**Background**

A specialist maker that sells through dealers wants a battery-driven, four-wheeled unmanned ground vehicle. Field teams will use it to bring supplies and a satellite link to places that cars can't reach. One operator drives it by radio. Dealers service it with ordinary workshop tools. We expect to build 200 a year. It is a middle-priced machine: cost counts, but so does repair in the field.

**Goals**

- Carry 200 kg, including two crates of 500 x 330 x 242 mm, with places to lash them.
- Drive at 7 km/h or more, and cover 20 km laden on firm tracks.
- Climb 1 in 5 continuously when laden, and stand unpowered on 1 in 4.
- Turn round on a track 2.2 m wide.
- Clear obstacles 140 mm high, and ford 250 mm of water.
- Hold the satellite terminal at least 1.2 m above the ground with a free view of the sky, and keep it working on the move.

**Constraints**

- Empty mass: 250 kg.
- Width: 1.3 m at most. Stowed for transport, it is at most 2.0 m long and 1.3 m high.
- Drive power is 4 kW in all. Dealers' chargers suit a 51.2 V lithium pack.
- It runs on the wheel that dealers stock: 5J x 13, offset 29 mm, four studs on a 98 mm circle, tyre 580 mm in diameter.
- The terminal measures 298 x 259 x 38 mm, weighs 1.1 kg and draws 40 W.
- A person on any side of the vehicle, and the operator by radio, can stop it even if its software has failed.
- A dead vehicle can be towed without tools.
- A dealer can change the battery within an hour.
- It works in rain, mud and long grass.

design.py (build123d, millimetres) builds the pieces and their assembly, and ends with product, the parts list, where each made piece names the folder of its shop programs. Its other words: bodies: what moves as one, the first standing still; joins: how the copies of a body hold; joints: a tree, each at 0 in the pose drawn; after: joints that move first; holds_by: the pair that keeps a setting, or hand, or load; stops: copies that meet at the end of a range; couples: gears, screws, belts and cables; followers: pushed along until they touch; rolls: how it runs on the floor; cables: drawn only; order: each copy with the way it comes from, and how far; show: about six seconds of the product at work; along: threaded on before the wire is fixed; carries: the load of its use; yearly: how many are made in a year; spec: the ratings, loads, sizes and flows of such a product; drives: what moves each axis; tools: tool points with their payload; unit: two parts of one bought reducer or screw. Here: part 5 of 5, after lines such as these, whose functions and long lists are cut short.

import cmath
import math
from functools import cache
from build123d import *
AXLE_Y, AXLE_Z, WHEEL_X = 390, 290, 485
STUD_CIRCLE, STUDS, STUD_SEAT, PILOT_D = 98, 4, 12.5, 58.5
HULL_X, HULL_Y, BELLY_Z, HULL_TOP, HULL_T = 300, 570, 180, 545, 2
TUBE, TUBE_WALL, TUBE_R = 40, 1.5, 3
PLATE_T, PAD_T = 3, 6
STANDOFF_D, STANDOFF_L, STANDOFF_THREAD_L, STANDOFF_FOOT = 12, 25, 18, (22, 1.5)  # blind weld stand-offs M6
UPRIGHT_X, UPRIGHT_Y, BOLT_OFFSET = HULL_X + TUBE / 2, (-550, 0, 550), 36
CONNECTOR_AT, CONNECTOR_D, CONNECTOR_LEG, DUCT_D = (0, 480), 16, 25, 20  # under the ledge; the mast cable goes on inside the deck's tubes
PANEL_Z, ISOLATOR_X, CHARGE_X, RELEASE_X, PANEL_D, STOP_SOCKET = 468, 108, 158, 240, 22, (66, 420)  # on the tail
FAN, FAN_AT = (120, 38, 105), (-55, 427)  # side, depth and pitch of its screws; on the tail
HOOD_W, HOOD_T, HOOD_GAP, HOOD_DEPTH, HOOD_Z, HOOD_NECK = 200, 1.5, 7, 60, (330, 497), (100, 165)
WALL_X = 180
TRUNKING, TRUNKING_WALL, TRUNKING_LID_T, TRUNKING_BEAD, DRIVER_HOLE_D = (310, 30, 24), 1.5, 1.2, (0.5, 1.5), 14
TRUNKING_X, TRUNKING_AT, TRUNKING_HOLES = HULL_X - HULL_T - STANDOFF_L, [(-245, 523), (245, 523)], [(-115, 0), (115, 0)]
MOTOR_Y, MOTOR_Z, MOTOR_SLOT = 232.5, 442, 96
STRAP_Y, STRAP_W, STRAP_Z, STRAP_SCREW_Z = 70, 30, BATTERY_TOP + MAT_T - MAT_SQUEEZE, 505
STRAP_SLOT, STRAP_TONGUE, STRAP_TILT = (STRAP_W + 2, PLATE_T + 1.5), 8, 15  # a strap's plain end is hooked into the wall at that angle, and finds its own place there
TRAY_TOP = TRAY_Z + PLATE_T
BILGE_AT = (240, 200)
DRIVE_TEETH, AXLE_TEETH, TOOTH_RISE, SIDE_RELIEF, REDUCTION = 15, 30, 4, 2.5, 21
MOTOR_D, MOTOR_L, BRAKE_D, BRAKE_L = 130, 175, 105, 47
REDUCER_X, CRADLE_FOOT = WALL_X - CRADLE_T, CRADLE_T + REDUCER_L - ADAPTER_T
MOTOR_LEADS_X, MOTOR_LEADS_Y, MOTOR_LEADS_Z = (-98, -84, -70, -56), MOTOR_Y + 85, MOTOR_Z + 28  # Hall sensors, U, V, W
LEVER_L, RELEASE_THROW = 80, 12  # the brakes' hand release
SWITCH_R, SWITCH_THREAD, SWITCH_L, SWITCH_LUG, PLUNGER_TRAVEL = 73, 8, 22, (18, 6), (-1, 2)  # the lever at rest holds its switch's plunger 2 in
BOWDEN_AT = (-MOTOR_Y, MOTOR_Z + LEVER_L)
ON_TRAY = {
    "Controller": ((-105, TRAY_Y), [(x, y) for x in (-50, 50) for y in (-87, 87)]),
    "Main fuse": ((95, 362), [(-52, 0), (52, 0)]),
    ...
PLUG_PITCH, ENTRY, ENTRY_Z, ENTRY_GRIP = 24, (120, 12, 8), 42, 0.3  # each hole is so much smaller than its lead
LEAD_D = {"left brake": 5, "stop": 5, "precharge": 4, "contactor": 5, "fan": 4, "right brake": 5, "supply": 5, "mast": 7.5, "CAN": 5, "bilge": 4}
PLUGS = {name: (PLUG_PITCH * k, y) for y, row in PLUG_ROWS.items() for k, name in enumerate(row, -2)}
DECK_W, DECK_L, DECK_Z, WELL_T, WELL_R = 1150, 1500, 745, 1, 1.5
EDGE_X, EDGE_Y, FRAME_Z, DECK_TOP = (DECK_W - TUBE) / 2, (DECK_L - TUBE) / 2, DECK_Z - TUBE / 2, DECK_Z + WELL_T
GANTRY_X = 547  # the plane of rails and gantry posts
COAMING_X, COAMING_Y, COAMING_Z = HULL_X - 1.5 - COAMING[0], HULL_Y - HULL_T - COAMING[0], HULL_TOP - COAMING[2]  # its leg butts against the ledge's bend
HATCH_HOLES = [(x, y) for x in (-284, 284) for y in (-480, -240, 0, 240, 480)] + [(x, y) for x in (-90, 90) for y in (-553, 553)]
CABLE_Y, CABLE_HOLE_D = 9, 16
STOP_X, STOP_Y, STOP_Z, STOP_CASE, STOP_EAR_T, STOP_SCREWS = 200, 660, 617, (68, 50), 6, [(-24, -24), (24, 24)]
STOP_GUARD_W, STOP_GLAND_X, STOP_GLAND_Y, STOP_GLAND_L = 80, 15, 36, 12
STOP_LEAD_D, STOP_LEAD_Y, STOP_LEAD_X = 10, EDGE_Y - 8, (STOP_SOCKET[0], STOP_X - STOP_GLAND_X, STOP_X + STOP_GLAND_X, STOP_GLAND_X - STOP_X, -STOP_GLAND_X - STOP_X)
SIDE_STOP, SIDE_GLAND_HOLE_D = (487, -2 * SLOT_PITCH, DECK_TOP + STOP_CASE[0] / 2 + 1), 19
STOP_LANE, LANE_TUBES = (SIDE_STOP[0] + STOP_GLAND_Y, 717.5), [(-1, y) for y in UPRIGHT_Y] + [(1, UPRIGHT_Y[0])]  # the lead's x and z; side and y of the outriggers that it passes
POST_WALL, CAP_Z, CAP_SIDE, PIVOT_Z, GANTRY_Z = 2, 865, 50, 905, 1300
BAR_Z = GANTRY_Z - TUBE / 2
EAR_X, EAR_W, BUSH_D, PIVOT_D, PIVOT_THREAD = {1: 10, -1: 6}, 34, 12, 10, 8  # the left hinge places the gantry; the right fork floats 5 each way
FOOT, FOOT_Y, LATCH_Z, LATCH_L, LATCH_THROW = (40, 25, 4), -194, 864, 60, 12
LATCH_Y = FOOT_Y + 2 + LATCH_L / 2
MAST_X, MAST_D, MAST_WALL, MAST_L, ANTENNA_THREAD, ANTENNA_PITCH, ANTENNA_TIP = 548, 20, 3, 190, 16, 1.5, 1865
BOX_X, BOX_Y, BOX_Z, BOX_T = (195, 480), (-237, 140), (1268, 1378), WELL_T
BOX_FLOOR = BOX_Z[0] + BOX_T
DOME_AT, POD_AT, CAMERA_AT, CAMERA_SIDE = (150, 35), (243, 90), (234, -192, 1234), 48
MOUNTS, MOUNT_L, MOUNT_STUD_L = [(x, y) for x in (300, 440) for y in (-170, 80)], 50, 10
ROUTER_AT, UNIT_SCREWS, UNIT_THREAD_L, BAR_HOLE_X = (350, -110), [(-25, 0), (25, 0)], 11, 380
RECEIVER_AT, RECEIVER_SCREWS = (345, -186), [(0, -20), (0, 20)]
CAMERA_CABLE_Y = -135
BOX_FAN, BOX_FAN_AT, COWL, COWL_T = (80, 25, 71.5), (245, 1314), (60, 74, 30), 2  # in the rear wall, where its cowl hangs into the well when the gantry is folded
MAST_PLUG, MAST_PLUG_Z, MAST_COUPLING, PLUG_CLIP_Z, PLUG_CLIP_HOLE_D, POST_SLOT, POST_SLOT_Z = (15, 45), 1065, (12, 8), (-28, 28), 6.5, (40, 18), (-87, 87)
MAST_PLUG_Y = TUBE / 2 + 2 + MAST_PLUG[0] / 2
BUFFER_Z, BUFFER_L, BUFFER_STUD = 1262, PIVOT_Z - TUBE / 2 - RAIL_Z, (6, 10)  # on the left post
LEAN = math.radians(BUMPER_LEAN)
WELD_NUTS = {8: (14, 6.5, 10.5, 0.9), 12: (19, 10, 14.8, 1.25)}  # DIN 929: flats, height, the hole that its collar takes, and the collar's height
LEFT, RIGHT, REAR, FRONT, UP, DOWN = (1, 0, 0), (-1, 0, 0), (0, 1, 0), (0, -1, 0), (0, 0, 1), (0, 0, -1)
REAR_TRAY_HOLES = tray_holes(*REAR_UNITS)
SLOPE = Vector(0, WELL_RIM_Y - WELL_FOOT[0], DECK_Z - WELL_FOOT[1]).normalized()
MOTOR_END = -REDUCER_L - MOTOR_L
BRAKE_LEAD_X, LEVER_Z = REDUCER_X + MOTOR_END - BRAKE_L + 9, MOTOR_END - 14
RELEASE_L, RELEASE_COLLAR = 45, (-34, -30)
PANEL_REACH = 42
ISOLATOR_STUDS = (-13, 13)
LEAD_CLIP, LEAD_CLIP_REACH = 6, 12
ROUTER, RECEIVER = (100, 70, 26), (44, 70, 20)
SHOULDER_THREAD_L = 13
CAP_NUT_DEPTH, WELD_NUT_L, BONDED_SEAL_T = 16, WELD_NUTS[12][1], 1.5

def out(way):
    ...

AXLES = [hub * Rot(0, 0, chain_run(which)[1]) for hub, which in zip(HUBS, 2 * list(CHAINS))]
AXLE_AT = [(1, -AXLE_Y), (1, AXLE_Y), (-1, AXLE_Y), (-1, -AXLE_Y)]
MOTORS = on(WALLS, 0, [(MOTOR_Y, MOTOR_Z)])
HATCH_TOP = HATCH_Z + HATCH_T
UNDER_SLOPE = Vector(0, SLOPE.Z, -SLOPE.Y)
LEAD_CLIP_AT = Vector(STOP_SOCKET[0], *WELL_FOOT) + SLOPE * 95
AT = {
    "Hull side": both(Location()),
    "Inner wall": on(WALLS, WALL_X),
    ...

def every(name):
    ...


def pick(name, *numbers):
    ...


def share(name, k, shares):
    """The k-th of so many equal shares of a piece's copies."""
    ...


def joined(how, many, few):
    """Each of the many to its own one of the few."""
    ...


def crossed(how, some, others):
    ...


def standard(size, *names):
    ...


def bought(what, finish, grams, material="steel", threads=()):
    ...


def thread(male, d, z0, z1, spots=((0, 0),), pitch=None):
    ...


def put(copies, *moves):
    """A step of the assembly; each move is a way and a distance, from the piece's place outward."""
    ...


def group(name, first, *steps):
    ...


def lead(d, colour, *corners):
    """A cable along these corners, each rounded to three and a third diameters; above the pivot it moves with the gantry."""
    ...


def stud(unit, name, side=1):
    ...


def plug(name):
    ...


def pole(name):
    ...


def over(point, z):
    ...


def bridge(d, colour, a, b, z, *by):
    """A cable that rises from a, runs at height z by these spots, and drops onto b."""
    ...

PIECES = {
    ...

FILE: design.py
    "Router": bought("router 24 V 15 W, with serial bridge, two 48 V PoE ports, two 5 V ports and a fused 24 V through feed", "aluminium", 200, "aluminium", thread(False, 4, 0, UNIT_THREAD_L, UNIT_SCREWS)),
    "Receiver": bought("radio receiver 868 MHz, 5 V, with stop relay", "blue plastic", 50, "ABS", thread(False, 4, 0, UNIT_THREAD_L, RECEIVER_SCREWS)),
    "Buffer": bought("rubber buffer 25 x 35 with a steel M6 insert", "black rubber", 22, "rubber NR", thread(False, BUFFER_STUD[0], 0, BUFFER_STUD[1] + 2)),
    "Buffer stud": bought("weld stud M6 x 10", "steel", 2, threads=thread(True, BUFFER_STUD[0], BUFFER_STUD[1], 0)),
    "Weld nut": bought("weld nut DIN 929 M12", "steel", 15, threads=thread(False, 12, -WELD_NUTS[12][3], WELD_NUT_L)),
    "Cradle nut": bought("weld nut DIN 929 M8", "steel", 6, threads=thread(False, 8, -WELD_NUTS[8][3], WELD_NUTS[8][1])),
    **dict.fromkeys(("End nut", "Axle nut"), bought("closed weld nut M12", "steel", 30, threads=thread(False, 12, 0, CAP_NUT_DEPTH))),
    **dict.fromkeys(("Cover nut", "Hatch nut", "Trunking nut"), bought("blind weld stand-off M6, 12 x 25, with flange", "steel", 21, threads=thread(False, 6, STANDOFF_L, STANDOFF_L - STANDOFF_THREAD_L))),
    "Hood nut": bought("blind weld stand-off M6, 12 x 60, with flange", "steel", 52, threads=thread(False, 6, HOOD_DEPTH, HOOD_DEPTH - STANDOFF_THREAD_L)),
    "Pivot screw": bought("shoulder screw ISO 7379 10 x 40, M8, 12.9", "blackened steel", 38, threads=thread(True, PIVOT_THREAD, -TUBE - SHOULDER_THREAD_L, -TUBE)),
    "Bonded seal": bought("bonded seal washer M12, steel with NBR lip", "zinc steel", 2),
    "Crate": {**bought("wooden cargo crate", "#77785f paint", 5000, "pine"), "prop": True},
    "Sack": {**bought("sack of cargo", "#dcc9b8 fabric", 5000, "fabric"), "prop": True},

    **standard("ORING 98x3", "O-ring"),
    # Screws are 8.8, the axles' bolts 10.9. In metal, each that has no lock nut is set in threadlocker; no join stands for it
    **standard("ISO4017 M12x16", "Drain plug"), **standard("ISO4017 M12x20", "End bolt"), **standard("ISO4017 M12x30", "Axle bolt"),
    **standard("ISO4017 M8x45", "Tensioner bolt"), **standard("ISO4017 M6x30", "Stay bolt"),
    **standard("ISO4762 M10x25", "End screw", "Deck screw"), **standard("ISO4762 M10x20", "Reducer screw"), **standard("ISO4762 M4x45", "Fan screw"), **standard("ISO4762 M4x12", "Stop screw"),
    **standard("ISO4762 M8x25", "Motor screw"), **standard("ISO4762 M8x40", "Leg screw"), **standard("ISO4762 M5x55", "Brake screw"), **standard("ISO4026 M5x8", "Shield screw"),
    **standard("ISO4762 M8x16", "Cradle screw"), **standard("ISO4762 M5x12", "Unit screw", "Bilge screw"), **standard("ISO4762 M4x16", "Control lid screw"), **standard("ISO4762 M3x8", "Board screw"),
    **standard("ISO7380 M6x16", "Cover screw", "Hood screw", "Hatch screw", "Trunking screw"), **standard("ISO7380 M6x10", "Strap screw", "Tray screw", "Cleat screw"),
    **standard("ISO7380 M5x25", "Latch screw"), **standard("ISO7380 M5x8", "Guard screw", "Mount screw"), **standard("ISO7380 M4x8", "Camera screw", "Vent screw"),
    **standard("ISO7380 M4x10", "Lid screw", "Radio screw", "Pod screw", "Dome screw", "Cowl screw"),
    **standard("ISO7040 M20", "Hub nut"), **standard("ISO7040 M10", "Deck nut", "Friction nut"),
    **standard("ISO7040 M8", "Pivot nut", "Leg nut", "Adjuster nut"), **standard("ISO7040 M6", "Stay nut"),
    **standard("ISO7089 M12", "Axle washer"), **standard("ISO7089 M10", "Spring washer"), **standard("ISO7089 M8", "Pivot washer"),
    **standard("CLINCH M6", "Wall nut"), **standard("CLINCH M5", "Tray nut", "Guard nut"), **standard("CLINCH M4", "Lid nut", "Fan nut", "Stop nut"),
}

WHEELS = ["front left wheel", "rear left wheel", "rear right wheel", "front right wheel"]
SIDES = ["left", "right"]
ON_AXLE = ("Axle shaft", "Axle sprocket", "Locking assembly", "Shaft nut", "Outer spacer", "Grass shield", "Shield screw", "Hub key", "Hub", "Hub washer", "Hub nut", "Wheel stud", "Wheel nut", "Rim", "Tyre")
IN_GANTRY = ("Bar grommet", "Disc spring", "Plug clip", "Post grommet", "Stay lug", "Stay", "Stay sleeve", "Stay foot", "Stay gusset", "Stay bolt", "Stay nut", "Box side", "Lid nut", "Lid screw",
             "Mount", "Mount screw", "Vent screw", "Radio screw", "Pod screw", "Dome screw", "Camera screw", "Cowl screw")
ONCE_IN_GANTRY = ("Crossbar", "Spare plate", "Mast", "Antenna base", "Antenna", "Box front", "Box rear", "Lid gasket", "Box lid", "Buffer", "Buffer stud", "Terminal", "Router", "Receiver",
                  "Pod", "Dome bracket", "Dome", "Camera bracket", "Camera", "Camera grommet", "Box fan", "Cowl", "Vent cover", "Mast plug", "Mast socket", "Mast grommet", "Cable post", "Gantry post",
                  "Pivot screw", "Pivot washer", "Pivot nut", "Friction bolt", "Thrust washer", "Spring washer", "Friction nut")

BODIES = {
    "frame": ["Hull pan-1"],
    **{wheel: [*(copy for name in ON_AXLE for copy in share(name, k, 4)), *pick("Bearing ring", k + 1, k + 5)] for k, wheel in enumerate(WHEELS)},
    **{f"{side} output": [f"Reducer output-{k}", f"Drive key-{k}", f"Drive sprocket-{k}", f"End washer-{k}", f"End screw-{k}"] for k, side in enumerate(SIDES, 1)},
    **{f"{side} rotor": [f"Motor rotor-{k}", f"Reducer input-{k}", f"Brake disc-{k}", *share("Motor key", k - 1, 2)] for k, side in enumerate(SIDES, 1)},
    **{f"{side} latch": [f"Latch bolt-{k}"] for k, side in enumerate(SIDES, 1)},
    **{f"{side} {body}": [f"{piece}-{k}"] for k, side in enumerate(SIDES, 1) for body, piece in (("release", "Release handle"), ("lever", "Brake lever"), ("switch", "Release plunger"))},
    "gantry": [*(copy for name in IN_GANTRY for copy in every(name)), *(f"{name}-1" for name in ONCE_IN_GANTRY), "Gusset-3"],
}

TRAY_PADS, POSTS, HOOD_WALLS = pick("Battery pad", 1, 2, 3), ["Cable post-1", "Gantry post-1"], ["Fan hood-1", "Hood throat-1"]
COAMINGS, DECK_ENDS = every("Side coaming") + every("End coaming"), ["Rear deck end-1", "Deck end-1"]

# The seams are MAG, those of hatch and hood TIG. Those of hull, coaming, weir and hood are continuous and tight; the well, the flat deck and the box are stitched and sealed.
JOINS = [
    *joined("weld", [*every("Hull side"), *every("Inner wall"), *every("Hull tube"), "Battery tray-1", *every("Weld nut"), *every("End coaming"), *every("Cover nut"), *every("Hood nut")], ["Hull pan-1"]),
    *crossed("weld", every("Motor shelf"), every("Inner wall")), *crossed("weld", every("Hull tube"), every("Hull side")),
    *[join for name in ("Seal pad", "Axle rib", "Tensioner nut", "Side coaming", "Trunking nut") for join in joined("weld", every(name), every("Hull side"))],
    *[join for name in ("Axle nut", "Axle rib", "Tensioner nut") for join in joined("weld", every(name), every("Seal pad"))],
    *joined("weld", every("Axle rib"), ["Hull pan-1"]), *joined("weld", every("Axle rib"), every("Side coaming")), *crossed("weld", every("Side coaming"), every("End coaming")),
    *[[nut, COAMINGS[x < 0 if abs(x) > COAMING_X else 2 + (y < 0)], "weld"] for nut, (x, y) in zip(every("Hatch nut"), HATCH_HOLES)], *joined("weld", every("Hatch rib"), ["Hatch-1"]),
    *joined("weld", every("Axle flange"), every("Axle tube")), ["Hatch gasket-1", "Hatch-1", "glue"],
    *joined("weld", every("Cradle nut")[:4], every("Inner wall")), *joined("weld", every("Cradle nut")[4:], every("Motor shelf")), *joined("weld", every("End nut"), 2 * every("Hull side")),
    *joined("weld", every("Nut plate"), every("Motor shelf")),
    *crossed("weld", ["Nose trap-1"], ["Hull pan-1", *every("Inner wall")]), *joined("weld", every("Tray cleat"), every("Inner wall")), *joined("press", every("Tube cap"), 2 * every("Hull tube")[::-1]),
    *crossed("weld", every("Hood cheek"), HOOD_WALLS + every("Filter bar")), ["Drain valve-1", "Fan hood-1", "press"], ["Hood gasket-1", "Hull pan-1", "glue"],
    *joined("snap", every("Trunking lid"), every("Trunking")), ["Lead clip-1", "Well pan-1", "glue"], ["Lead clip-2", "Deck side-2", "glue"], *joined("press", every("Fan nut"), ["Hull pan-1"]),
    *joined("press", every("Guard nut"), every("Inner wall")), *joined("press", every("Wall nut"), every("Inner wall")),
    *joined("press", every("Tray nut")[:len(REAR_TRAY_HOLES)], ["Rear tray-1"]), *joined("press", every("Tray nut")[len(REAR_TRAY_HOLES):], ["Front tray-1"]),
    *joined("press", every("Shaft seal"), every("Axle tube")), *joined("press", every("Bearing ring"), 2 * every("Axle shaft")), *joined("press", every("Wheel stud"), every("Hub")),
    # A locking assembly slides in loose; its screws then draw its cones into a press fit on the shaft and in the sprocket.
    *joined("press", every("Locking assembly"), every("Axle shaft")), *joined("press", every("Locking assembly"), every("Axle sprocket")), *joined("press", every("Drive sprocket"), every("Reducer output")),
    *joined("glue", TRAY_PADS, ["Battery tray-1"]), *joined("glue", pick("Battery pad", 4, 5), every("Battery strap")),

    *crossed("weld", every("Deck side"), DECK_ENDS), *joined("weld", every("Outrigger"), every("Deck side")), *joined("weld", every("Upright"), every("Outrigger")),
    *joined("weld", every("Corner foot") + every("Middle foot"), pick("Upright", 1, 3, 4, 6, 2, 5)), *joined("weld", every("Corner foot"), every("Well side")), *joined("weld", every("Middle foot"), every("Well side")),
    *crossed("weld", pick("Stop guard", 1, 2), ["Well pan-1", "Rear deck end-1"]), *crossed("weld", ["Stop guard-3"], ["Well pan-2", "Deck end-1"]),
    *joined("weld", every("Side guard"), every("Well side")), *joined("press", every("Stop nut"), every("Stop guard") + every("Side guard")), *joined("press", every("Rail cap"), every("Front rail") + every("Rear rail")),
    *joined("weld", every("Well side"), every("Deck side")), *crossed("weld", every("Well side"), every("Well pan")), *joined("weld", DECK_ENDS, every("Well pan")),
    *joined("weld", pick("Gusset", 1, 2), pick("Upright", 2, 5)), *joined("weld", pick("Gusset", 1, 2), pick("Outrigger", 2, 5)),
    *joined("weld", every("Stub"), every("Deck side")), *joined("weld", every("Stub"), pick("Outrigger", 2, 5)),
    *joined("weld", every("Rail foot"), 2 * every("Deck side")), *joined("weld", every("Rail post"), every("Rail foot")),
    *joined("weld", every("Front rail") + every("Rear rail"), every("Rail post")), *joined("weld", every("Front rail") + every("Rear rail"), 2 * every("Stub")),
    *joined("weld", every("Strap lug"), every("Front rail")), *joined("weld", every("Foot keeper"), every("Front rail")), *joined("weld", every("Hinge cap"), every("Stub")),
    *joined("weld", every("Rail sleeve"), every("Front rail")), *joined("weld", every("Hinge ear"), every("Hinge cap")), *joined("weld", every("Hinge web"), every("Hinge cap")), *joined("press", every("Bush"), every("Hinge ear")),
    *joined("weld", every("Hinge ear"), every("Hinge web")), *joined("weld", pick("Hinge ear", 1, 2), ["Hinge sleeve-1"]), *joined("glue", every("Friction washer"), pick("Hinge ear", 1, 2)),

    *crossed("weld", every("Bumper bar"), every("Bumper rib") + every("Bumper end")), *joined("weld", every("Bumper arm"), ["Bumper bar-3"]), *joined("weld", every("Bumper strut"), ["Bumper bar-1"]),
    *joined("weld", every("Bumper arm") + every("Bumper strut"), 2 * every("Bumper cheek")),

    *joined("weld", [*POSTS, *every("Box side"), "Box front-1", "Box rear-1", "Spare plate-1", "Mast-1", "Dome bracket-1", "Gusset-3"], ["Crossbar-1"]),
    *crossed("weld", every("Box side"), ["Box front-1", "Box rear-1"]), *joined("weld", ["Gusset-3", "Buffer stud-1"], ["Cable post-1"]), ["Camera bracket-1", "Box front-1", "weld"],
    *joined("weld", every("Stay lug"), POSTS), *joined("weld", every("Stay foot"), every("Stay")), *joined("weld", every("Stay sleeve"), every("Stay")),
    *joined("press", every("Lid nut"), ["Box front-1", "Box rear-1"]), ["Lid gasket-1", "Box lid-1", "glue"], ["Antenna-1", "Antenna base-1", "glue"],
    *joined("weld", every("Stay gusset"), every("Stay")), *joined("weld", every("Stay gusset"), every("Stay foot")),
    *joined("snap", every("Plug clip"), ["Cable post-1"]), *joined("clamp", every("Plug clip"), ["Mast socket-1", "Mast plug-1"]),
    *joined("rests", [*every("Crate"), "Sack-1"], ["Hatch-1"]),
]

OUT_OF_HULL = 450


def hull_steps():
    steps = [{"put": ["Hull pan-1"]}, put(every("Weld nut"), DOWN, 40), put(every("Fan nut"), FRONT, 20), put("Battery tray-1", UP, OUT_OF_HULL)]
    for k, s in enumerate((1, -1)):
        steps += [group(f"inner wall {k + 1}", f"Inner wall-{k + 1}", put(share("Cradle nut", k, 4) + share("Guard nut", k, 2) + share("Wall nut", k, 2), out(s), 40),
                        put(share("Tray cleat", k, 2), out(-s), 40)),
                  put(f"@inner wall {k + 1}", UP, OUT_OF_HULL)]
    for k, s in enumerate((1, -1)):
        steps += [group(f"shelf {k + 1}", f"Motor shelf-{k + 1}", put(share("Cradle nut", k + 2, 4) + share("Nut plate", k, 2), DOWN, 60)), put(f"@shelf {k + 1}", UP, OUT_OF_HULL),
                  group(f"side {k + 1}", f"Hull side-{k + 1}", put(share("Seal pad", k, 2), out(s), 60), put(share("Tensioner nut", k, 2), out(s), 60),
                        put(share("End nut", k, 4) + share("End nut", k + 2, 4) + share("Axle nut", k, 2) + share("Axle rib", k, 2) + share("Trunking nut", k, 2), out(-s), 60)),
                  put(f"@side {k + 1}", out(s), 100)]
    return steps + [put("Hull tube-1", REAR, 60), put("Hull tube-2", FRONT, 60), put(every("Cover nut"), FRONT, 40), put(every("Hood nut"), REAR, 40),
                    put("Nose trap-1", UP, 200), put(every("Side coaming"), UP, 60), put(every("End coaming"), UP, 60), put(every("Hatch nut"), UP, 60)]


def axle_steps(k):
    """The axle is built on the bench, and pushed in through its sprocket. That is set in line with the drive's by a straight edge, and locked through the inner wall's window."""
    n, outward, inward = k + 1, out(AXLE_AT[k][0]), out(-AXLE_AT[k][0])
    bearing = lambda j: [f"Bearing race-{j}", f"Bearing ring-{j}"]
    return [group(f"shaft {n}", f"Axle shaft-{n}", put(bearing(n), inward, 230), put(f"Outer spacer-{n}", inward, 230)),
            group(f"axle {n}", f"Axle tube-{n}", put(f"Axle flange-{n}", inward, 90), put(f"Circlip-{n}", outward, 60), put(f"@shaft {n}", outward, 250), put(f"Circlip-{n + 4}", outward, 160),
                  put(f"Shaft seal-{n}", outward, 160), put(bearing(n + 4), inward, 80), put(f"Shaft nut-{n}", inward, 80), put(f"Grass shield-{n}", outward, 160),
                  *[put(f"Shield screw-{j + 1}", tuple(Plane(AT["Shield screw"][j]).z_dir), 30) for j in (2 * k, 2 * k + 1)]),
            put(f"O-ring-{n}", outward, 60), put(f"Axle sprocket-{n}", UP, OUT_OF_HULL), put(f"@axle {n}", outward, 250),
            put(share("Axle washer", k, 4), outward, 300), put(share("Axle bolt", k, 4), outward, 300), put(f"Tensioner bolt-{n}", tuple(Plane(AT["Tensioner bolt"][k]).z_dir), 60, outward, 100),
            put(f"Locking assembly-{n}", inward, 100, UP, OUT_OF_HULL)]


def radial(place):
    """The way in which a shaft's keyseat looks."""
    return tuple(Plane(place).x_dir)


def drive_steps(k):
    n, s = k + 1, 1 - 2 * k
    return [group(f"motor {n}", [f"Motor stator-{n}", f"Motor rotor-{n}"], put(share("Motor key", k, 2), radial(MOTORS[k]), 100)),
            group(f"drive {n}", [f"Reducer {part}-{n}" for part in ("case", "input", "output")], put(f"@motor {n}", out(-s), 60), put(share("Motor screw", k, 2), out(-s), 240),
                  put([f"Brake {part}-{n}" for part in ("body", "disc", "lever")], out(-s), 60), put(share("Brake screw", k, 2), out(-s), 80),
                  put([f"Release switch-{n}", f"Release plunger-{n}"], out(s), 20, UP, 60),
                  put(f"Motor cradle-{n}", out(s), 170), put(share("Reducer screw", k, 2), out(s), 100), put(share("Leg screw", k, 2), out(-s), 260),
                  *[put(nut, out(s), 15, (0, s * way, 0), 60) for nut, way in zip(share("Leg nut", k, 2), (-1, 1))], put(f"Drive key-{n}", radial(MOTORS[k]), 100),
                  put(f"Drive sprocket-{n}", out(s), 60), put(f"End washer-{n}", out(s), 30), put(f"End screw-{n}", out(s), 50)),
            put(f"@drive {n}", UP, OUT_OF_HULL), put(share("Cradle screw", k + 1, 3), UP, OUT_OF_HULL), put(share("Cradle screw", k, 6), out(-s), 40, UP, 200),
            {"put": [f"Long chain-{n}"], "in_place": "threaded"}, {"put": [f"Short chain-{n}"], "in_place": "threaded"}]


def chain_case_steps(k):
    inward, outward, far = out(2 * k - 1), out(1 - 2 * k), 2 - k
    return [put(share("Tray screw", k, 2), inward, 30, UP, OUT_OF_HULL), put(share("Edge trim", k, 2), inward, 20, UP, 150),
            put(share("Trunking", k, 2), inward, 30, UP, 100), put(share("Trunking screw", k, 2), inward, 40, UP, 100), put(share("Trunking lid", k, 2), inward, 20, UP, 100),
            put(f"Cable adjuster-{far}", outward, 30, UP, 100), put(f"Adjuster nut-{far}", inward, 16, UP, 100),
            put(f"Chain guard-{k + 1}", inward, 20, UP, OUT_OF_HULL), put(share("Guard screw", k, 2), inward, 30, UP, 20)]


def strap_steps(k):
    """The strap is hooked into its slot aslant, and swung down onto the battery."""
    n, s, tilt = k + 1, 1 - 2 * k, math.radians(STRAP_TILT)
    swing = {"at": [-s * WALL_X, s * STRAP_Y, STRAP_Z + PLATE_T], "axis": [0, -s, 0], "angle": STRAP_TILT}
    return [group(f"strap {n}", f"Battery strap-{n}", put(f"Battery pad-{n + 3}", DOWN, 30)),
            {**put(f"@strap {n}", (s * math.cos(tilt), 0, math.sin(tilt)), STRAP_TONGUE + 2, UP, 150), "turn": swing}, put(f"Strap screw-{n}", out(-s), 30, UP, 100)]


def wheel_steps(k):
    n, outward = k + 1, out(AXLE_AT[k][0])
    return [put(f"Hub key-{n}", radial(AXLES[k]), 12, outward, 120), group(f"hub {n}", f"Hub-{n}", put(share("Wheel stud", k, 4), out(-AXLE_AT[k][0]), 80)), put(f"@hub {n}", outward, 120),
            put(f"Hub washer-{n}", outward, 80), put(f"Hub nut-{n}", outward, 80), put([f"Rim-{n}", f"Tyre-{n}"], outward, 250), put(share("Wheel nut", k, 4), outward, 100)]


def sided(name, far, inward=False, copies=None):
    """Two steps: the left copies from the left, the right ones from the right, or each from the middle."""
    copies = copies or every(name)
    return [put(copies[:len(copies) // 2], RIGHT if inward else LEFT, far), put(copies[len(copies) // 2:], LEFT if inward else RIGHT, far)]


BAR_FRONT = (0, -math.cos(LEAN), math.sin(LEAN))
BUMPER_STEPS = group("bumper", every("Bumper rib")[0], put(every("Bumper bar"), BAR_FRONT, 80), put(every("Bumper rib")[1:], tuple(-c for c in BAR_FRONT), 80), *sided("Bumper end", 40),
                     put(every("Bumper arm") + every("Bumper strut"), REAR, 100), put(every("Bumper cheek"), REAR, 150))

DECK_STEPS = group(
    "deck", "Deck side-1", put(DECK_ENDS, RIGHT, 100), put("Deck side-2", RIGHT, 100), put(every("Outrigger"), DOWN, 100), put(every("Upright"), DOWN, 100), put(pick("Gusset", 1, 2), DOWN, 250),
    put(every("Corner foot") + every("Middle foot"), DOWN, 50), put("Well side-1", RIGHT, 60, UP, 250), put("Well side-2", LEFT, 60, UP, 250), put(every("Well pan"), UP, 250),
    *[step for n, (guard, way, back) in enumerate(zip(every("Stop guard") + every("Side guard"), 3 * [DOWN] + 2 * [UP], (FRONT, FRONT, REAR, RIGHT, LEFT)), 1)
      for step in (group(f"guard {n}", guard, put(share("Stop nut", n - 1, 5), back, 20)), put(f"@guard {n}", way, 150))],
    put(every("Rail foot"), UP, 100), put(every("Stub") + every("Rail post"), UP, 150), put(every("Front rail") + every("Rear rail"), UP, 100),
    put(every("Strap lug") + every("Rail sleeve") + every("Foot keeper") + every("Hinge cap"), UP, 100), put(every("Hinge ear"), UP, 100), put([*every("Hinge web"), "Hinge sleeve-1"], UP, 100),
    put(pick("Bush", 1, 3), LEFT, 15, UP, 60), put(pick("Bush", 2, 4), RIGHT, 15, UP, 60), put("Friction washer-1", LEFT, 15, UP, 60), put("Friction washer-2", RIGHT, 15, UP, 60),
    put("Cap grommet-1", UP, 12, REAR, 60), put(every("Stop grommet"), DOWN, 150), put("Lead clip-1", tuple(UNDER_SLOPE), 50), put("Lead clip-2", LEFT, 50),
    put(every("Frame grommet")[:len(LANE_TUBES) + 1], FRONT, 30), put(every("Frame grommet")[len(LANE_TUBES) + 1:], REAR, 30),
    put(pick("Stop button", 1, 2), REAR, 120), put("Stop button-3", FRONT, 120), put("Stop button-4", UP, 13, LEFT, 120), put("Stop button-5", UP, 13, RIGHT, 120),
    put(pick("Stop screw", 1, 2, 3, 4), REAR, 120), put(pick("Stop screw", 5, 6), FRONT, 120), *sided("Stop screw", 120, copies=pick("Stop screw", 7, 8, 9, 10)),
    put(pick("Rail cap", 1, 2), FRONT, 30), put(pick("Rail cap", 3, 4), REAR, 30),
    put(["Latch case-1", "Latch bolt-1"], UP, 100), put(["Latch case-2", "Latch bolt-2"], UP, 100), put(every("Latch screw"), DOWN, 40, FRONT, 20))

GANTRY_STEPS = group(
    "gantry", "Crossbar-1", put(POSTS, DOWN, 100), put("Gusset-3", FRONT, 60), put(every("Stay lug"), FRONT, 60), put("Spare plate-1", REAR, 60), put(["Mast-1", "Dome bracket-1"], UP, 100),
    put("Box front-1", FRONT, 100), put("Box rear-1", REAR, 100), put(every("Box side"), UP, 250), put("Camera bracket-1", DOWN, 100),
    put("Lid nut-1", FRONT, 20), put("Lid nut-2", REAR, 20), put("Buffer stud-1", REAR, 20), put("Buffer-1", REAR, 50),
    put("Bar grommet-1", REAR, 20, UP, 150), put("Bar grommet-2", FRONT, 20, UP, 150), put("Camera grommet-1", DOWN, 100), put("Camera-1", FRONT, 100), put("Camera screw-1", LEFT, 30, DOWN, 60), put("Camera screw-2", RIGHT, 60),
    put(["Pod-1", "Vent cover-1"], DOWN, 100), put(every("Pod screw") + every("Vent screw") + ["Dome-1", "Router-1", "Receiver-1"], UP, 200), put(every("Radio screw") + every("Dome screw"), DOWN, 120),
    put("Box fan-1", UP, 200), put("Cowl-1", REAR, 60), put(every("Cowl screw"), REAR, 60),
    put(every("Post grommet") + every("Plug clip"), REAR, 30), put("Mast plug-1", REAR, 40),
    group("terminal", "Terminal-1", put(every("Mount"), DOWN, 40)), put("@terminal", UP, 200), put(every("Mount screw"), DOWN, 120),
    group("lid", "Box lid-1", put("Lid gasket-1", DOWN, 50)), put("@lid", UP, 100), put("Lid screw-1", FRONT, 40), put("Lid screw-2", REAR, 40),
    put("Mast grommet-1", UP, MAST_L + 20), put(["Antenna base-1", "Antenna-1"], UP, 60),
    *[step for n in (1, 2) for step in (group(f"stay {n}", f"Stay-{n}", put(f"Stay sleeve-{n}", LEFT, 30), put(f"Stay foot-{n}", DOWN, 50), put(f"Stay gusset-{n}", REAR, 60)),
                                        put(f"@stay {n}", out(3 - 2 * n), 60))],
    *sided("Stay bolt", 60), put("Stay nut-1", RIGHT, 30, DOWN, 300), put("Stay nut-2", LEFT, 30, DOWN, 300))

# Hull, bumper, deck and gantry are each painted after their last weld, and the cables are laid before the battery goes in; neither is a step here
ORDER = [
    *hull_steps(), put(every("Bonded seal"), DOWN, 40), put(every("Drain plug"), DOWN, 40),
    BUMPER_STEPS, put("@bumper", FRONT, 200), put(every("Tow eye"), REAR, 150),
    *[put(share("End bolt", k, 4), out(1 - 2 * (k % 2)), 200) for k in range(4)],
    *sided("Tube cap", 30),
    *[step for k in range(4) for step in axle_steps(k)],
    put("Bilge sensor-1", LEFT, 120, FRONT, 150, UP, OUT_OF_HULL), put("Bilge screw-1", LEFT, 120, FRONT, 150, UP, OUT_OF_HULL),
    *drive_steps(0), *drive_steps(1),
    group("rear tray", "Rear tray-1", put(every("Tray nut")[:len(REAR_TRAY_HOLES)], DOWN, 30)), put("@rear tray", UP, OUT_OF_HULL),
    group("front tray", "Front tray-1", put(every("Tray nut")[len(REAR_TRAY_HOLES):], DOWN, 30)), put("@front tray", UP, OUT_OF_HULL),
    *chain_case_steps(0), *chain_case_steps(1), put(every("Cleat screw"), UP, OUT_OF_HULL),
    put([*every("Controller"), *(f"{unit}-1" for unit in list(ON_TRAY)[1:])], UP, OUT_OF_HULL), put(every("Unit screw"), UP, OUT_OF_HULL),
    put("Control board-1", UP, 250), put([*every("Board screw"), "Front entry seal-1", "Rear entry seal-1"], UP, 250), put("Control lid-1", UP, 250), put(every("Control lid screw"), UP, 250),
    put(["Charge socket-1", "Connector-2"], REAR, 120), *[put([f"Release sleeve-{n}", f"Release handle-{n}"], REAR, 120) for n in (1, 2)], put("Isolator-1", FRONT, 72, UP, 200),
    put("Panel nut-2", REAR, 100), put(["Panel nut-1", *pick("Gland nut", 3, 4, 5)], FRONT, 50, UP, 200),
    put("Connector-1", LEFT, 100), put("Blanking plug-1", RIGHT, 100), put("Gland nut-1", RIGHT, 35, UP, 200), put("Gland nut-2", LEFT, 35, UP, 200),
    put("Nose cover-1", FRONT, 35, DOWN, 350), put(every("Cover screw"), FRONT, 30),
    put(["Fan-1", "Hood gasket-1"], REAR, 100), put(every("Fan screw"), REAR, 100),
    group("hood", "Hood cheek-1", put(HOOD_WALLS, RIGHT, 50), put("Hood cheek-2", RIGHT, 50), put(every("Filter bar"), RIGHT, HOOD_W + 20), put("Drain valve-1", DOWN, 30), put("Air filter-1", UP, 80)),
    put("@hood", REAR, 200), put(every("Hood screw"), REAR, 60),
    put(TRAY_PADS, UP, OUT_OF_HULL), put("Battery-1", UP, OUT_OF_HULL),
    *strap_steps(0), *strap_steps(1),
    DECK_STEPS, put("@deck", UP, 100), put("Deck grommet-1", DOWN, 20, REAR, 100, DOWN, 60),
    *[put(share(name, k, 2), DOWN, 63, out(1 - 2 * k), 60) for name in ("Deck washer", "Deck screw") for k in range(2)],
    put(share("Deck nut", 0, 2), UP, 40, LEFT, 320), put(share("Deck nut", 1, 2), UP, 40, RIGHT, 320),
    GANTRY_STEPS, {**put("@gantry", UP, 150), "aside": {bolt: [0, LATCH_THROW, 0] for bolt in every("Latch bolt")}},
    put("Thrust washer-1", LEFT, 60), put("Friction bolt-1", LEFT, 100), *[put(copy, RIGHT, 40, REAR, 100) for copy in (*every("Disc spring"), "Spring washer-1", "Friction nut-1")],
    put("Pivot screw-1", RIGHT, 100), put("Pivot washer-1", LEFT, 40, REAR, 100), put("Pivot nut-1", LEFT, 40, REAR, 100), put("Mast socket-1", DOWN, 40, REAR, 60),
    *[step for k in range(4) for step in wheel_steps(k)],
    group("hatch", "Hatch-1", put(every("Hatch rib"), DOWN, 50), put("Hatch gasket-1", DOWN, 50)), put("@hatch", UP, 250, FRONT, 1400),
    put(every("Hatch screw"), UP, 250), put([*every("Crate"), "Sack-1"], UP, 350),
]

# Supply rails:
# - 51.2 V from the battery, 90 A at rated power and 200 A peak, on 25 mm2: main fuse, isolator, contactor, fuse block, then each controller; back by the return bar.
#   Each controller feeds its motor's three phases (10 mm2, 115 A peak) and reads its Hall sensors and thermistor. The precharge relay and its 47 ohm bridge the contactor
#   for a second, until the controllers report 90 % on the bus; their logic lives on 24 V, so nothing else loads the resistor.
# - 24 V from the converter, which has its own fuse and taps in at the isolator, ahead of the contactor, 6.5 A: the control board, and through it the hull's fan (0.75 A),
#   both controllers' logic (0.3 A, in the CAN lead), and on a 4 A fuse of its own the mast cable (3 A, with the serial link and the radio's stop line).
# - On the mast the router passes 24 V on to the terminal (40 W) and the box's fan (2 W), and makes 48 V PoE for both cameras (5 W each) and 5 V for dome and receiver (1 W each).
# - 24 V stop rail, 2.5 A, on a 4 A fuse: from the board through all five stop buttons in series and back; only it feeds contactor, precharge relay and both brakes, each switched
#   by the board and clamped at 18 V so that it drops fast. A button thus leaves the drives dead and lets the brakes fall in, and so does the receiver's stop relay, past the processor.
#   The board commands both controllers by CAN, and reads the contactor's auxiliary contact and the bilge sensor. CAN and the serial link each pass a TVS array at their socket.
# - The coil of the board's stop relay is fed through the receiver's stop relay and the switches at both brakes' levers, in series. A brake that is released by hand, or a broken lead,
#   thus keeps the stop rail and the contactor open: the robot can be towed, but not driven, and reports why. Each switch has two cores of its brake's lead.
# The fan draws 130 m3/h down the snorkel and drives it over trays and motors, over the weir and out of the nose; with what the hull's skin sheds, the 1.2 kW lost at rated power warm it by 21 K.
# Power runs in the trunking of the left side and signals in that of the right, so that the battery lifts out once its own three leads are off.
# A lead of several cores is drawn as one; ring lugs and the boots over them, the mast cable's abrasion sleeve, and the sealant that beds the leads in the holes under dome and pod, are left off
LANE_Z, WINDOW_X = 528, 195
# Each lead of the looms: its height in the inner wall's windows, and its place in the trunking
LOOM = {"plus": (505, 263, 531), "minus": (495, 263, 515), "mast": (484, 253.5, 514), "supply": (490, 253, 531),
        "fan": (510, -263, 534), "contactor": (504, -263, 529), "precharge": (498, -263, 524), "stop": (492, -263, 519), "left brake": (486, -263, 513.5), "CAN": (478, -254, 514)}

BOWDEN_LANE, TRUNKING_END = 253, TRUNKING_AT[1][0] + TRUNKING[0] / 2
ISOLATOR_IN, ISOLATOR_OUT = [(ISOLATOR_X - x, HULL_Y - HULL_T - 46, PANEL_Z) for x in ISOLATOR_STUDS]
BRAKE_LEAD_Y, LEVER_X = MOTOR_Y + BRAKE_D / 2 + 5, REDUCER_X + LEVER_Z
ROUTER_Z, RISER_Y, CROSS_Y = BOX_FLOOR + 12, CABLE_Y + 3, ON_TRAY["Control box"][0][1]
ROW_Y, ENTRY_TOP = {-30: CROSS_Y - 82, 30: CROSS_Y + 88}, TRAY_TOP + ENTRY_Z  # where the leads of each row of plugs rise outside the control box
STOP_GLAND, RECEIVER_FACE = (STOP_Y + STOP_GLAND_Y, STOP_Z + STOP_CASE[0] / 2 + STOP_GLAND_L), RECEIVER_AT[0] + RECEIVER[0] / 2


def motor_leads(s):
    starts = [(s * x, s * MOTOR_LEADS_Y, MOTOR_LEADS_Z) for x in MOTOR_LEADS_X]
    return [lead(d, colour, start, over(stud("Controller", name, s), MOTOR_LEADS_Z), stud("Controller", name, s))
            for start, name, d, colour in zip(starts, ("Hall", "U", "V", "W"), (5, 7, 7, 7), ("grey", "yellow", "green", "blue"))]


def loom_run(name, start_y, end_y):
    """The corners from one window of the inner wall through the trunking to the other."""
    window_z, x, z = LOOM[name]
    wall = math.copysign(WINDOW_X, x)
    return [(wall, start_y, window_z), (x, start_y, z), (x, end_y, z), (wall, end_y, window_z)]


def power_lead(colour, start, terminal):
    """Along the left side to the right motor's controller."""
    end, z = stud("Controller", terminal, -1), LOOM[terminal][0]
    return lead(10, colour, start, over(start, z), *loom_run(terminal, start[1], end[1]), over(end, z), end)


def from_plug(name, z):
    """The corners from a plug out through the wall of the control box, and up to z."""
    x, y = plug(name)[0], ROW_Y[PLUGS[name][1]]
    return [plug(name), over(plug(name), ENTRY_TOP), (x, y, ENTRY_TOP), (x, y, z)]


def signal_lead(name, colour, spots, *end):
    """From a plug along the right side, in at its rear window, on by these spots, and to its end."""
    z = LOOM[name][0]
    start = from_plug(name, z)
    return lead(LEAD_D[name], colour, *start, *loom_run(name, start[-1][1], spots[0][1]), *[over(spot, z) for spot in spots], *end)


def release_cable(k, s):
    """From a brake's lever through the inner wall beside it, and along that chain case to the handle; the long one passes the left drive in the trunking."""
    y, z, side = s * MOTOR_Y, BOWDEN_AT[1], SIDES[k]
    by = [(-225, 330, z), (-RELEASE_X, 390, PANEL_Z)] if s > 0 else [(225, -70, z), (BOWDEN_LANE, 50, z), (BOWDEN_LANE, TRUNKING_END + 8, z), (RELEASE_X, 462, PANEL_Z)]
    cable = lead(5, "black", (s * (LEVER_X - 5), y, z), (-s * 225, y, z), *by, (-s * RELEASE_X, HULL_Y + 5 - RELEASE_L, PANEL_Z))
    cable["through"][0][0], cable["through"][-1][0] = f"{side} lever", f"{side} release"
    return cable


def switch_lead(s):
    """From a release switch to the gland of its brake."""
    x, y, z = REDUCER_X + MOTOR_END + SWITCH_L, BRAKE_LEAD_Y - 2.5, MOTOR_Z + SWITCH_R
    return lead(3, "grey", *[(s * a, s * b, c) for a, b, c in ((x, MOTOR_Y, z), (x + 16, MOTOR_Y, z), (x + 16, y, z), (BRAKE_LEAD_X, y, z), (BRAKE_LEAD_X, y, MOTOR_Z + 6))])


def to_stop(x, z, end=1):
    """The corners from height z inside the deck's rear end, or its front end at -1, down to a gland of a stop button."""
    lead_y, gland_y, gland_z = end * STOP_LEAD_Y, end * STOP_GLAND[0], STOP_GLAND[1]
    return [(x, lead_y, z), (x, lead_y, DECK_Z - TUBE - 10), (x, gland_y, gland_z + 9), (x, gland_y, gland_z)]


def lane_end(s, end):
    """The corner inside a deck end where the lead turns to run beside a deck side."""
    return (s * STOP_LANE[0], end * (EDGE_Y + 2), STOP_LANE[1])


def to_side_stop(s, way):
    """The corners from beside a deck side up to the rear gland of its stop button, or to the front one at -1."""
    x, y = s * STOP_LANE[0], s * SIDE_STOP[1] + way * STOP_GLAND_X
    return [(x, y, STOP_LANE[1]), (x, y, SIDE_STOP[2] - STOP_CASE[0] / 2 - STOP_GLAND_L)]


def under_slope(along):
    return tuple(LEAD_CLIP_AT + UNDER_SLOPE * LEAD_CLIP_REACH + SLOPE * along)


CABLES = [
    bridge(10, "red", pole("plus"), stud("Main fuse", "in"), LANE_Z),
    lead(10, "red", stud("Main fuse", "out"), over(stud("Main fuse", "out"), PANEL_Z), ISOLATOR_IN),
    lead(10, "red", ISOLATOR_OUT, (95, 430, PANEL_Z), (85, 386, 505), over(stud("Contactor", "in"), 505), stud("Contactor", "in")),
    bridge(10, "red", stud("Contactor", "out"), stud("Fuse block", "in"), 492),
    bridge(10, "red", stud("Fuse block", "left"), stud("Controller", "plus"), 474),
    power_lead("red", stud("Fuse block", "right"), "plus"),
    bridge(10, "black", pole("minus"), stud("Return bar", "battery"), LANE_Z),
    bridge(10, "black", stud("Return bar", "left"), stud("Controller", "minus"), 474),
    power_lead("black", stud("Return bar", "right"), "minus"),
    *motor_leads(1), *motor_leads(-1),
    bridge(2.5, "red", stud("Contactor", "in"), stud("Precharge relay", "in"), 470),
    bridge(2.5, "red", stud("Precharge relay", "out"), stud("Precharge resistor", "in"), 432),
    bridge(2.5, "red", stud("Precharge resistor", "out"), stud("Contactor", "out"), 466),
    lead(8, "orange", (CHARGE_X, HULL_Y - PANEL_REACH, PANEL_Z), (CHARGE_X, 420, PANEL_Z), (130, 340, LANE_Z), over(pole("charge"), LANE_Z), pole("charge")),
    lead(4, "red", ISOLATOR_OUT, over(ISOLATOR_OUT, 445), over(stud("Converter", "plus"), 445), stud("Converter", "plus")),
    bridge(4, "black", stud("Return bar", "converter"), stud("Converter", "minus"), 438),
    lead(LEAD_D["supply"], "black", stud("Converter", "out"), over(stud("Converter", "out"), LOOM["supply"][0]), *loom_run("supply", TRUNKING_END + 18, -TRUNKING_END - 18), (150, CROSS_Y, LOOM["supply"][0]),
         (100, CROSS_Y, 462), (0, -400, 462), *from_plug("supply", 462)[::-1]),
    lead(LEAD_D["CAN"], "violet", *from_plug("CAN", 490), (20, -405, 490), (110, -405, 490), over(stud("Controller", "CAN in", -1), 490), stud("Controller", "CAN in", -1)),
    lead(LEAD_D["CAN"], "violet", stud("Controller", "CAN out", -1), over(stud("Controller", "CAN out", -1), LOOM["CAN"][0]), (135, -TRUNKING_END - 18, LOOM["CAN"][0]),
         *loom_run("CAN", -TRUNKING_END - 18, TRUNKING_END + 18), over(stud("Controller", "CAN in"), LOOM["CAN"][0]), stud("Controller", "CAN in")),
    signal_lead("contactor", "grey", [(-60, 425), stud("Contactor", "coil")], stud("Contactor", "coil")),
    signal_lead("precharge", "grey", [(0, 440), stud("Precharge relay", "coil")], stud("Precharge relay", "coil")),
    signal_lead("left brake", "grey", [(BRAKE_LEAD_X, 455), (BRAKE_LEAD_X, BRAKE_LEAD_Y + 25)], (BRAKE_LEAD_X, BRAKE_LEAD_Y + 25, MOTOR_Z), (BRAKE_LEAD_X, BRAKE_LEAD_Y, MOTOR_Z)),
    lead(LEAD_D["right brake"], "grey", *from_plug("right brake", 522), (-BRAKE_LEAD_X, -BRAKE_LEAD_Y - 25, 522), (-BRAKE_LEAD_X, -BRAKE_LEAD_Y - 25, MOTOR_Z), (-BRAKE_LEAD_X, -BRAKE_LEAD_Y, MOTOR_Z)),
    switch_lead(1), switch_lead(-1),
    signal_lead("fan", "black", [(FAN_AT[0], 490), (FAN_AT[0], 512)], (FAN_AT[0], 534, FAN_AT[1] + 41), (FAN_AT[0], HULL_Y, FAN_AT[1] + 41)),
    signal_lead("stop", "yellow", [(-100, 520), (-60, 552), (STOP_SOCKET[0], 552)], (STOP_SOCKET[0], 552, STOP_SOCKET[1] + 7.5)),
    lead(LEAD_D["stop"], "yellow", *[(STOP_SOCKET[0], y, z) for y, z in ((HULL_Y + TUBE / 2, STOP_SOCKET[1] + CONNECTOR_LEG), (HULL_Y + TUBE / 2, 462), (626, 495))], under_slope(-65), under_slope(35),
         (STOP_SOCKET[0], STOP_LEAD_Y, 690), (STOP_SOCKET[0], STOP_LEAD_Y, FRAME_Z), *to_stop(STOP_LEAD_X[1], FRAME_Z)),
    lead(LEAD_D["stop"], "yellow", *to_stop(STOP_LEAD_X[2], FRAME_Z + 10)[::-1], *to_stop(STOP_LEAD_X[3], FRAME_Z + 10)),
    lead(LEAD_D["stop"], "yellow", *to_stop(STOP_LEAD_X[4], FRAME_Z)[::-1], lane_end(-1, 1), *to_side_stop(-1, 1)),
    lead(LEAD_D["stop"], "yellow", *to_side_stop(-1, -1)[::-1], lane_end(-1, -1), *to_stop(-STOP_GLAND_X, FRAME_Z, -1)),
    lead(LEAD_D["stop"], "yellow", *to_stop(STOP_GLAND_X, FRAME_Z, -1)[::-1], lane_end(1, -1), *to_side_stop(1, -1)),
    lead(LEAD_D["bilge"], "blue", (18 - WALL_X, 22 - BILGE_AT[0], BILGE_AT[1]), (plug("bilge")[0], 22 - BILGE_AT[0], BILGE_AT[1]), (plug("bilge")[0], -322, BILGE_AT[1]), (plug("bilge")[0], -322, ENTRY_TOP),
         over(plug("bilge"), ENTRY_TOP), plug("bilge")),
    lead(LEAD_D["mast"], "black", *from_plug("mast", 471), (-40, -445, 471), (120, -445, LOOM["mast"][0]), *loom_run("mast", -445, -80)[:3], (LOOM["mast"][1], -48, 492), (282, -25, CONNECTOR_AT[1]),
         (282, -7.5, CONNECTOR_AT[1])),
    lead(LEAD_D["mast"], "black", (UPRIGHT_X, 0, CONNECTOR_AT[1] + CONNECTOR_LEG), (UPRIGHT_X, 0, FRAME_Z), (GANTRY_X, 0, FRAME_Z), (GANTRY_X, 0, 780), (GANTRY_X, CABLE_Y, 835),
         (GANTRY_X, CABLE_Y, 875), (GANTRY_X, RISER_Y, 892), (GANTRY_X, RISER_Y, 925), (GANTRY_X, RISER_Y, 965), (GANTRY_X, MAST_PLUG_Y, 995), (GANTRY_X, MAST_PLUG_Y, MAST_PLUG_Z - MAST_PLUG[1])),
    lead(LEAD_D["mast"], "black", (GANTRY_X, MAST_PLUG_Y, MAST_PLUG_Z + MAST_PLUG[1]), (GANTRY_X, MAST_PLUG_Y, 1135), (GANTRY_X, CABLE_Y, 1170), (GANTRY_X, CABLE_Y, BAR_Z + 2.5),
         (BAR_HOLE_X, CABLE_Y, BAR_Z + 2.5), (BAR_HOLE_X, ROUTER_AT[1] + ROUTER[1] / 2, BAR_Z + 2.5)),
    *[release_cable(k, s) for k, s in enumerate((1, -1))],
    lead(3, "black", (BOX_FAN_AT[0] + 30, BOX_Y[1] - BOX_T - BOX_FAN[1], 1282), (BOX_FAN_AT[0] + 30, 55, 1282), (325, 25, 1310), (325, -25, 1310), (325, -55, ROUTER_Z), (325, ROUTER_AT[1] + ROUTER[1] / 2, ROUTER_Z)),
    lead(5, "black", (ROUTER_AT[0] + ROUTER[0] / 2, ROUTER_AT[1], ROUTER_Z), (445, ROUTER_AT[1], ROUTER_Z), (445, ROUTER_AT[1], BOX_FLOOR + MOUNT_L)),
    lead(4, "black", (CAMERA_AT[0], CAMERA_AT[1] + 22, CAMERA_AT[2]), (CAMERA_AT[0], CAMERA_CABLE_Y, CAMERA_AT[2]), (CAMERA_AT[0], CAMERA_CABLE_Y, 1288), (ROUTER_AT[0] - ROUTER[0] / 2, CAMERA_CABLE_Y, 1288)),
    lead(4, "black", (*POD_AT, BOX_Z[0]), (*POD_AT, 1309), (POD_AT[0], -30, 1309), (POD_AT[0], -100, 1288), (ROUTER_AT[0] - ROUTER[0] / 2, -100, 1288)),
    lead(4, "black", (DOME_AT[0], 0, GANTRY_Z + HULL_T), (DOME_AT[0], 0, BAR_Z - 5), (BAR_HOLE_X, -2, BAR_Z - 5), (BAR_HOLE_X, ROUTER_AT[1] + ROUTER[1] / 2, BAR_Z - 5)),
    lead(4, "black", (RECEIVER_FACE, -170, ROUTER_Z), (385, -170, ROUTER_Z), (385, ROUTER_AT[1] - ROUTER[1] / 2, ROUTER_Z)),
    lead(4, "black", (RECEIVER_FACE, -200, ROUTER_Z), (415, -200, ROUTER_Z), (415, -150, 1308), (415, 55, 1308), (BAR_HOLE_X, 55, BAR_Z - 5), (BAR_HOLE_X, 3, BAR_Z - 5), (480, -4, BAR_Z - 8),
         (MAST_X, 0, BAR_Z - 4), (MAST_X, 0, GANTRY_Z + MAST_L - 12)),
]

# A side's torque at the wheels in N m, through 21 x 2 at 86 %, and degrees a second (7.8 km/h). Laden, the robot climbs 14 degrees on soil at its rating, and its peak turns it on the spot at a friction of 1.2.
PAYLOAD_KG, RATED, PEAK, WHEEL_SPEED = 200, 230, 540, 428
RELEASED = {f"{side} latch": LATCH_THROW for side in SIDES}
LEVER_RATIO = math.degrees(1 / LEVER_L)

product = {
    "name": "Cargo robot",
    "yearly": 200,
    "pieces": PIECES,
    "bodies": BODIES,
    "joins": JOINS,
    "joints": [
        *[{"name": wheel, "type": "hinge", "on": "frame", "moves": wheel, "at": [s * WHEEL_X, y, AXLE_Z], "axis": [1, 0, 0]} for wheel, (s, y) in zip(WHEELS, AXLE_AT)],
        *[{"name": f"{side} {part}", "type": "hinge", "on": "frame", "moves": f"{side} {part}", "at": [s * x, s * MOTOR_Y, MOTOR_Z], "axis": [1, 0, 0]}
          for side, s in zip(SIDES, (1, -1)) for part, x in (("output", REDUCER_X), ("rotor", 0))],
        *[{"name": f"{side} latch", "type": "slide", "on": "frame", "moves": f"{side} latch", "at": [s * GANTRY_X, LATCH_Y, LATCH_Z], "axis": [0, 1, 0], "range": [0, LATCH_THROW]} for side, s in zip(SIDES, (1, -1))],
        *[{"name": f"{side} release", "type": "slide", "on": "frame", "moves": f"{side} release", "at": [-s * RELEASE_X, HULL_Y, PANEL_Z], "axis": [0, 1, 0], "range": [0, RELEASE_THROW],
           "holds_by": [f"Release handle-{k}", f"Release sleeve-{k}"]} for k, (side, s) in enumerate(zip(SIDES, (1, -1)), 1)],
        *[{"name": f"{side} lever", "type": "hinge", "on": "frame", "moves": f"{side} lever", "at": [s * LEVER_X, s * MOTOR_Y, MOTOR_Z], "axis": [0, -s, 0], "range": [0, LEVER_RATIO * RELEASE_THROW]}
          for side, s in zip(SIDES, (1, -1))],
        *[{"name": f"{side} switch", "type": "slide", "on": "frame", "moves": f"{side} switch", "at": [s * (LEVER_X + 5), s * MOTOR_Y, MOTOR_Z + SWITCH_R], "axis": [-s, 0, 0], "range": list(PLUNGER_TRAVEL)}
          for side, s in zip(SIDES, (1, -1))],
        {"name": "fold", "type": "hinge", "on": "frame", "moves": "gantry", "at": [0, 0, PIVOT_Z], "axis": [-1, 0, 0], "range": [0, 90], "after": RELEASED, "holds_by": ["Friction washer-2", "Cable post-1"]},
    ],
    "stops": [
        {"joint": "fold", "at": 0, "between": ["Stay foot-1", "Front rail-1"]},
        {"joint": "fold", "at": 90, "between": ["Buffer-1", "Rear rail-1"]},
        *[{"joint": f"{side} latch", "at": at, "between": [f"Latch bolt-{k}", f"Latch case-{k}"]} for k, side in enumerate(SIDES, 1) for at in (0, LATCH_THROW)],
        *[{"joint": f"{side} release", "at": at, "between": [f"Release handle-{k}", f"Release sleeve-{k}"]} for k, side in enumerate(SIDES, 1) for at in (0, RELEASE_THROW)],
        *[{"joint": f"{side} switch", "at": at, "between": [f"Release plunger-{k}", f"Release switch-{k}"]} for k, side in enumerate(SIDES, 1) for at in PLUNGER_TRAVEL],
    ],
    "followers": [{"joint": f"{side} switch", "between": [f"Release plunger-{k}", f"Brake lever-{k}"], "toward": 1} for k, side in enumerate(SIDES, 1)],
    "couples": [couple for k, side in enumerate(SIDES, 1) for couple in (
        {"follows": f"{side} output", "drive": WHEELS[2 * k - 1], "between": [f"Drive sprocket-{k}", f"Axle sprocket-{2 * k}"], "belt": f"Short chain-{k}"},
        {"follows": WHEELS[2 * k - 2], "drive": f"{side} output", "between": [f"Axle sprocket-{2 * k - 1}", f"Drive sprocket-{k}"], "belt": f"Long chain-{k}"},
        {"follows": f"{side} rotor", "drive": f"{side} output", "ratio": -REDUCTION, "between": [f"Reducer input-{k}", f"Reducer output-{k}"], "unit": True},
        {"follows": f"{side} lever", "drive": f"{side} release", "ratio": LEVER_RATIO, "cable": True})],
    "drives": [{"joint": WHEELS[2 * k - 1], "by": [f"Motor stator-{k}", f"Motor rotor-{k}"], "rated": RATED, "peak": PEAK, "speed": WHEEL_SPEED, "brake": True} for k in (1, 2)],
    "rolls": {"along": [0, -1, 0], "wheels": [[wheel, f"Tyre-{k}"] for k, wheel in enumerate(WHEELS, 1)]},
    "tools": [{"on": "Hatch-1", "at": [0, 0, HATCH_TOP], "payload_kg": PAYLOAD_KG}],
    "carries": [{"on": ["Hatch-1"], "newtons": PAYLOAD_KG * 9.81}],
    "cables": CABLES,
    "order": ORDER,
    "show": [{"move": {"roll": 1200}, "seconds": 2.5}, {"move": {"roll": 0}, "seconds": 1.5}, {"move": RELEASED, "seconds": 0.4}, {"move": {"fold": 90}, "seconds": 1.2}, {"move": {"fold": 0}, "seconds": 1.2}],
    "spec": {"grams": 250000, "size": [1524, DECK_W, ANTENNA_TIP], "volts": 51.2, "watts": 4000, "mates": [["Hub-1", f"PCD {STUD_CIRCLE}"]]},
}
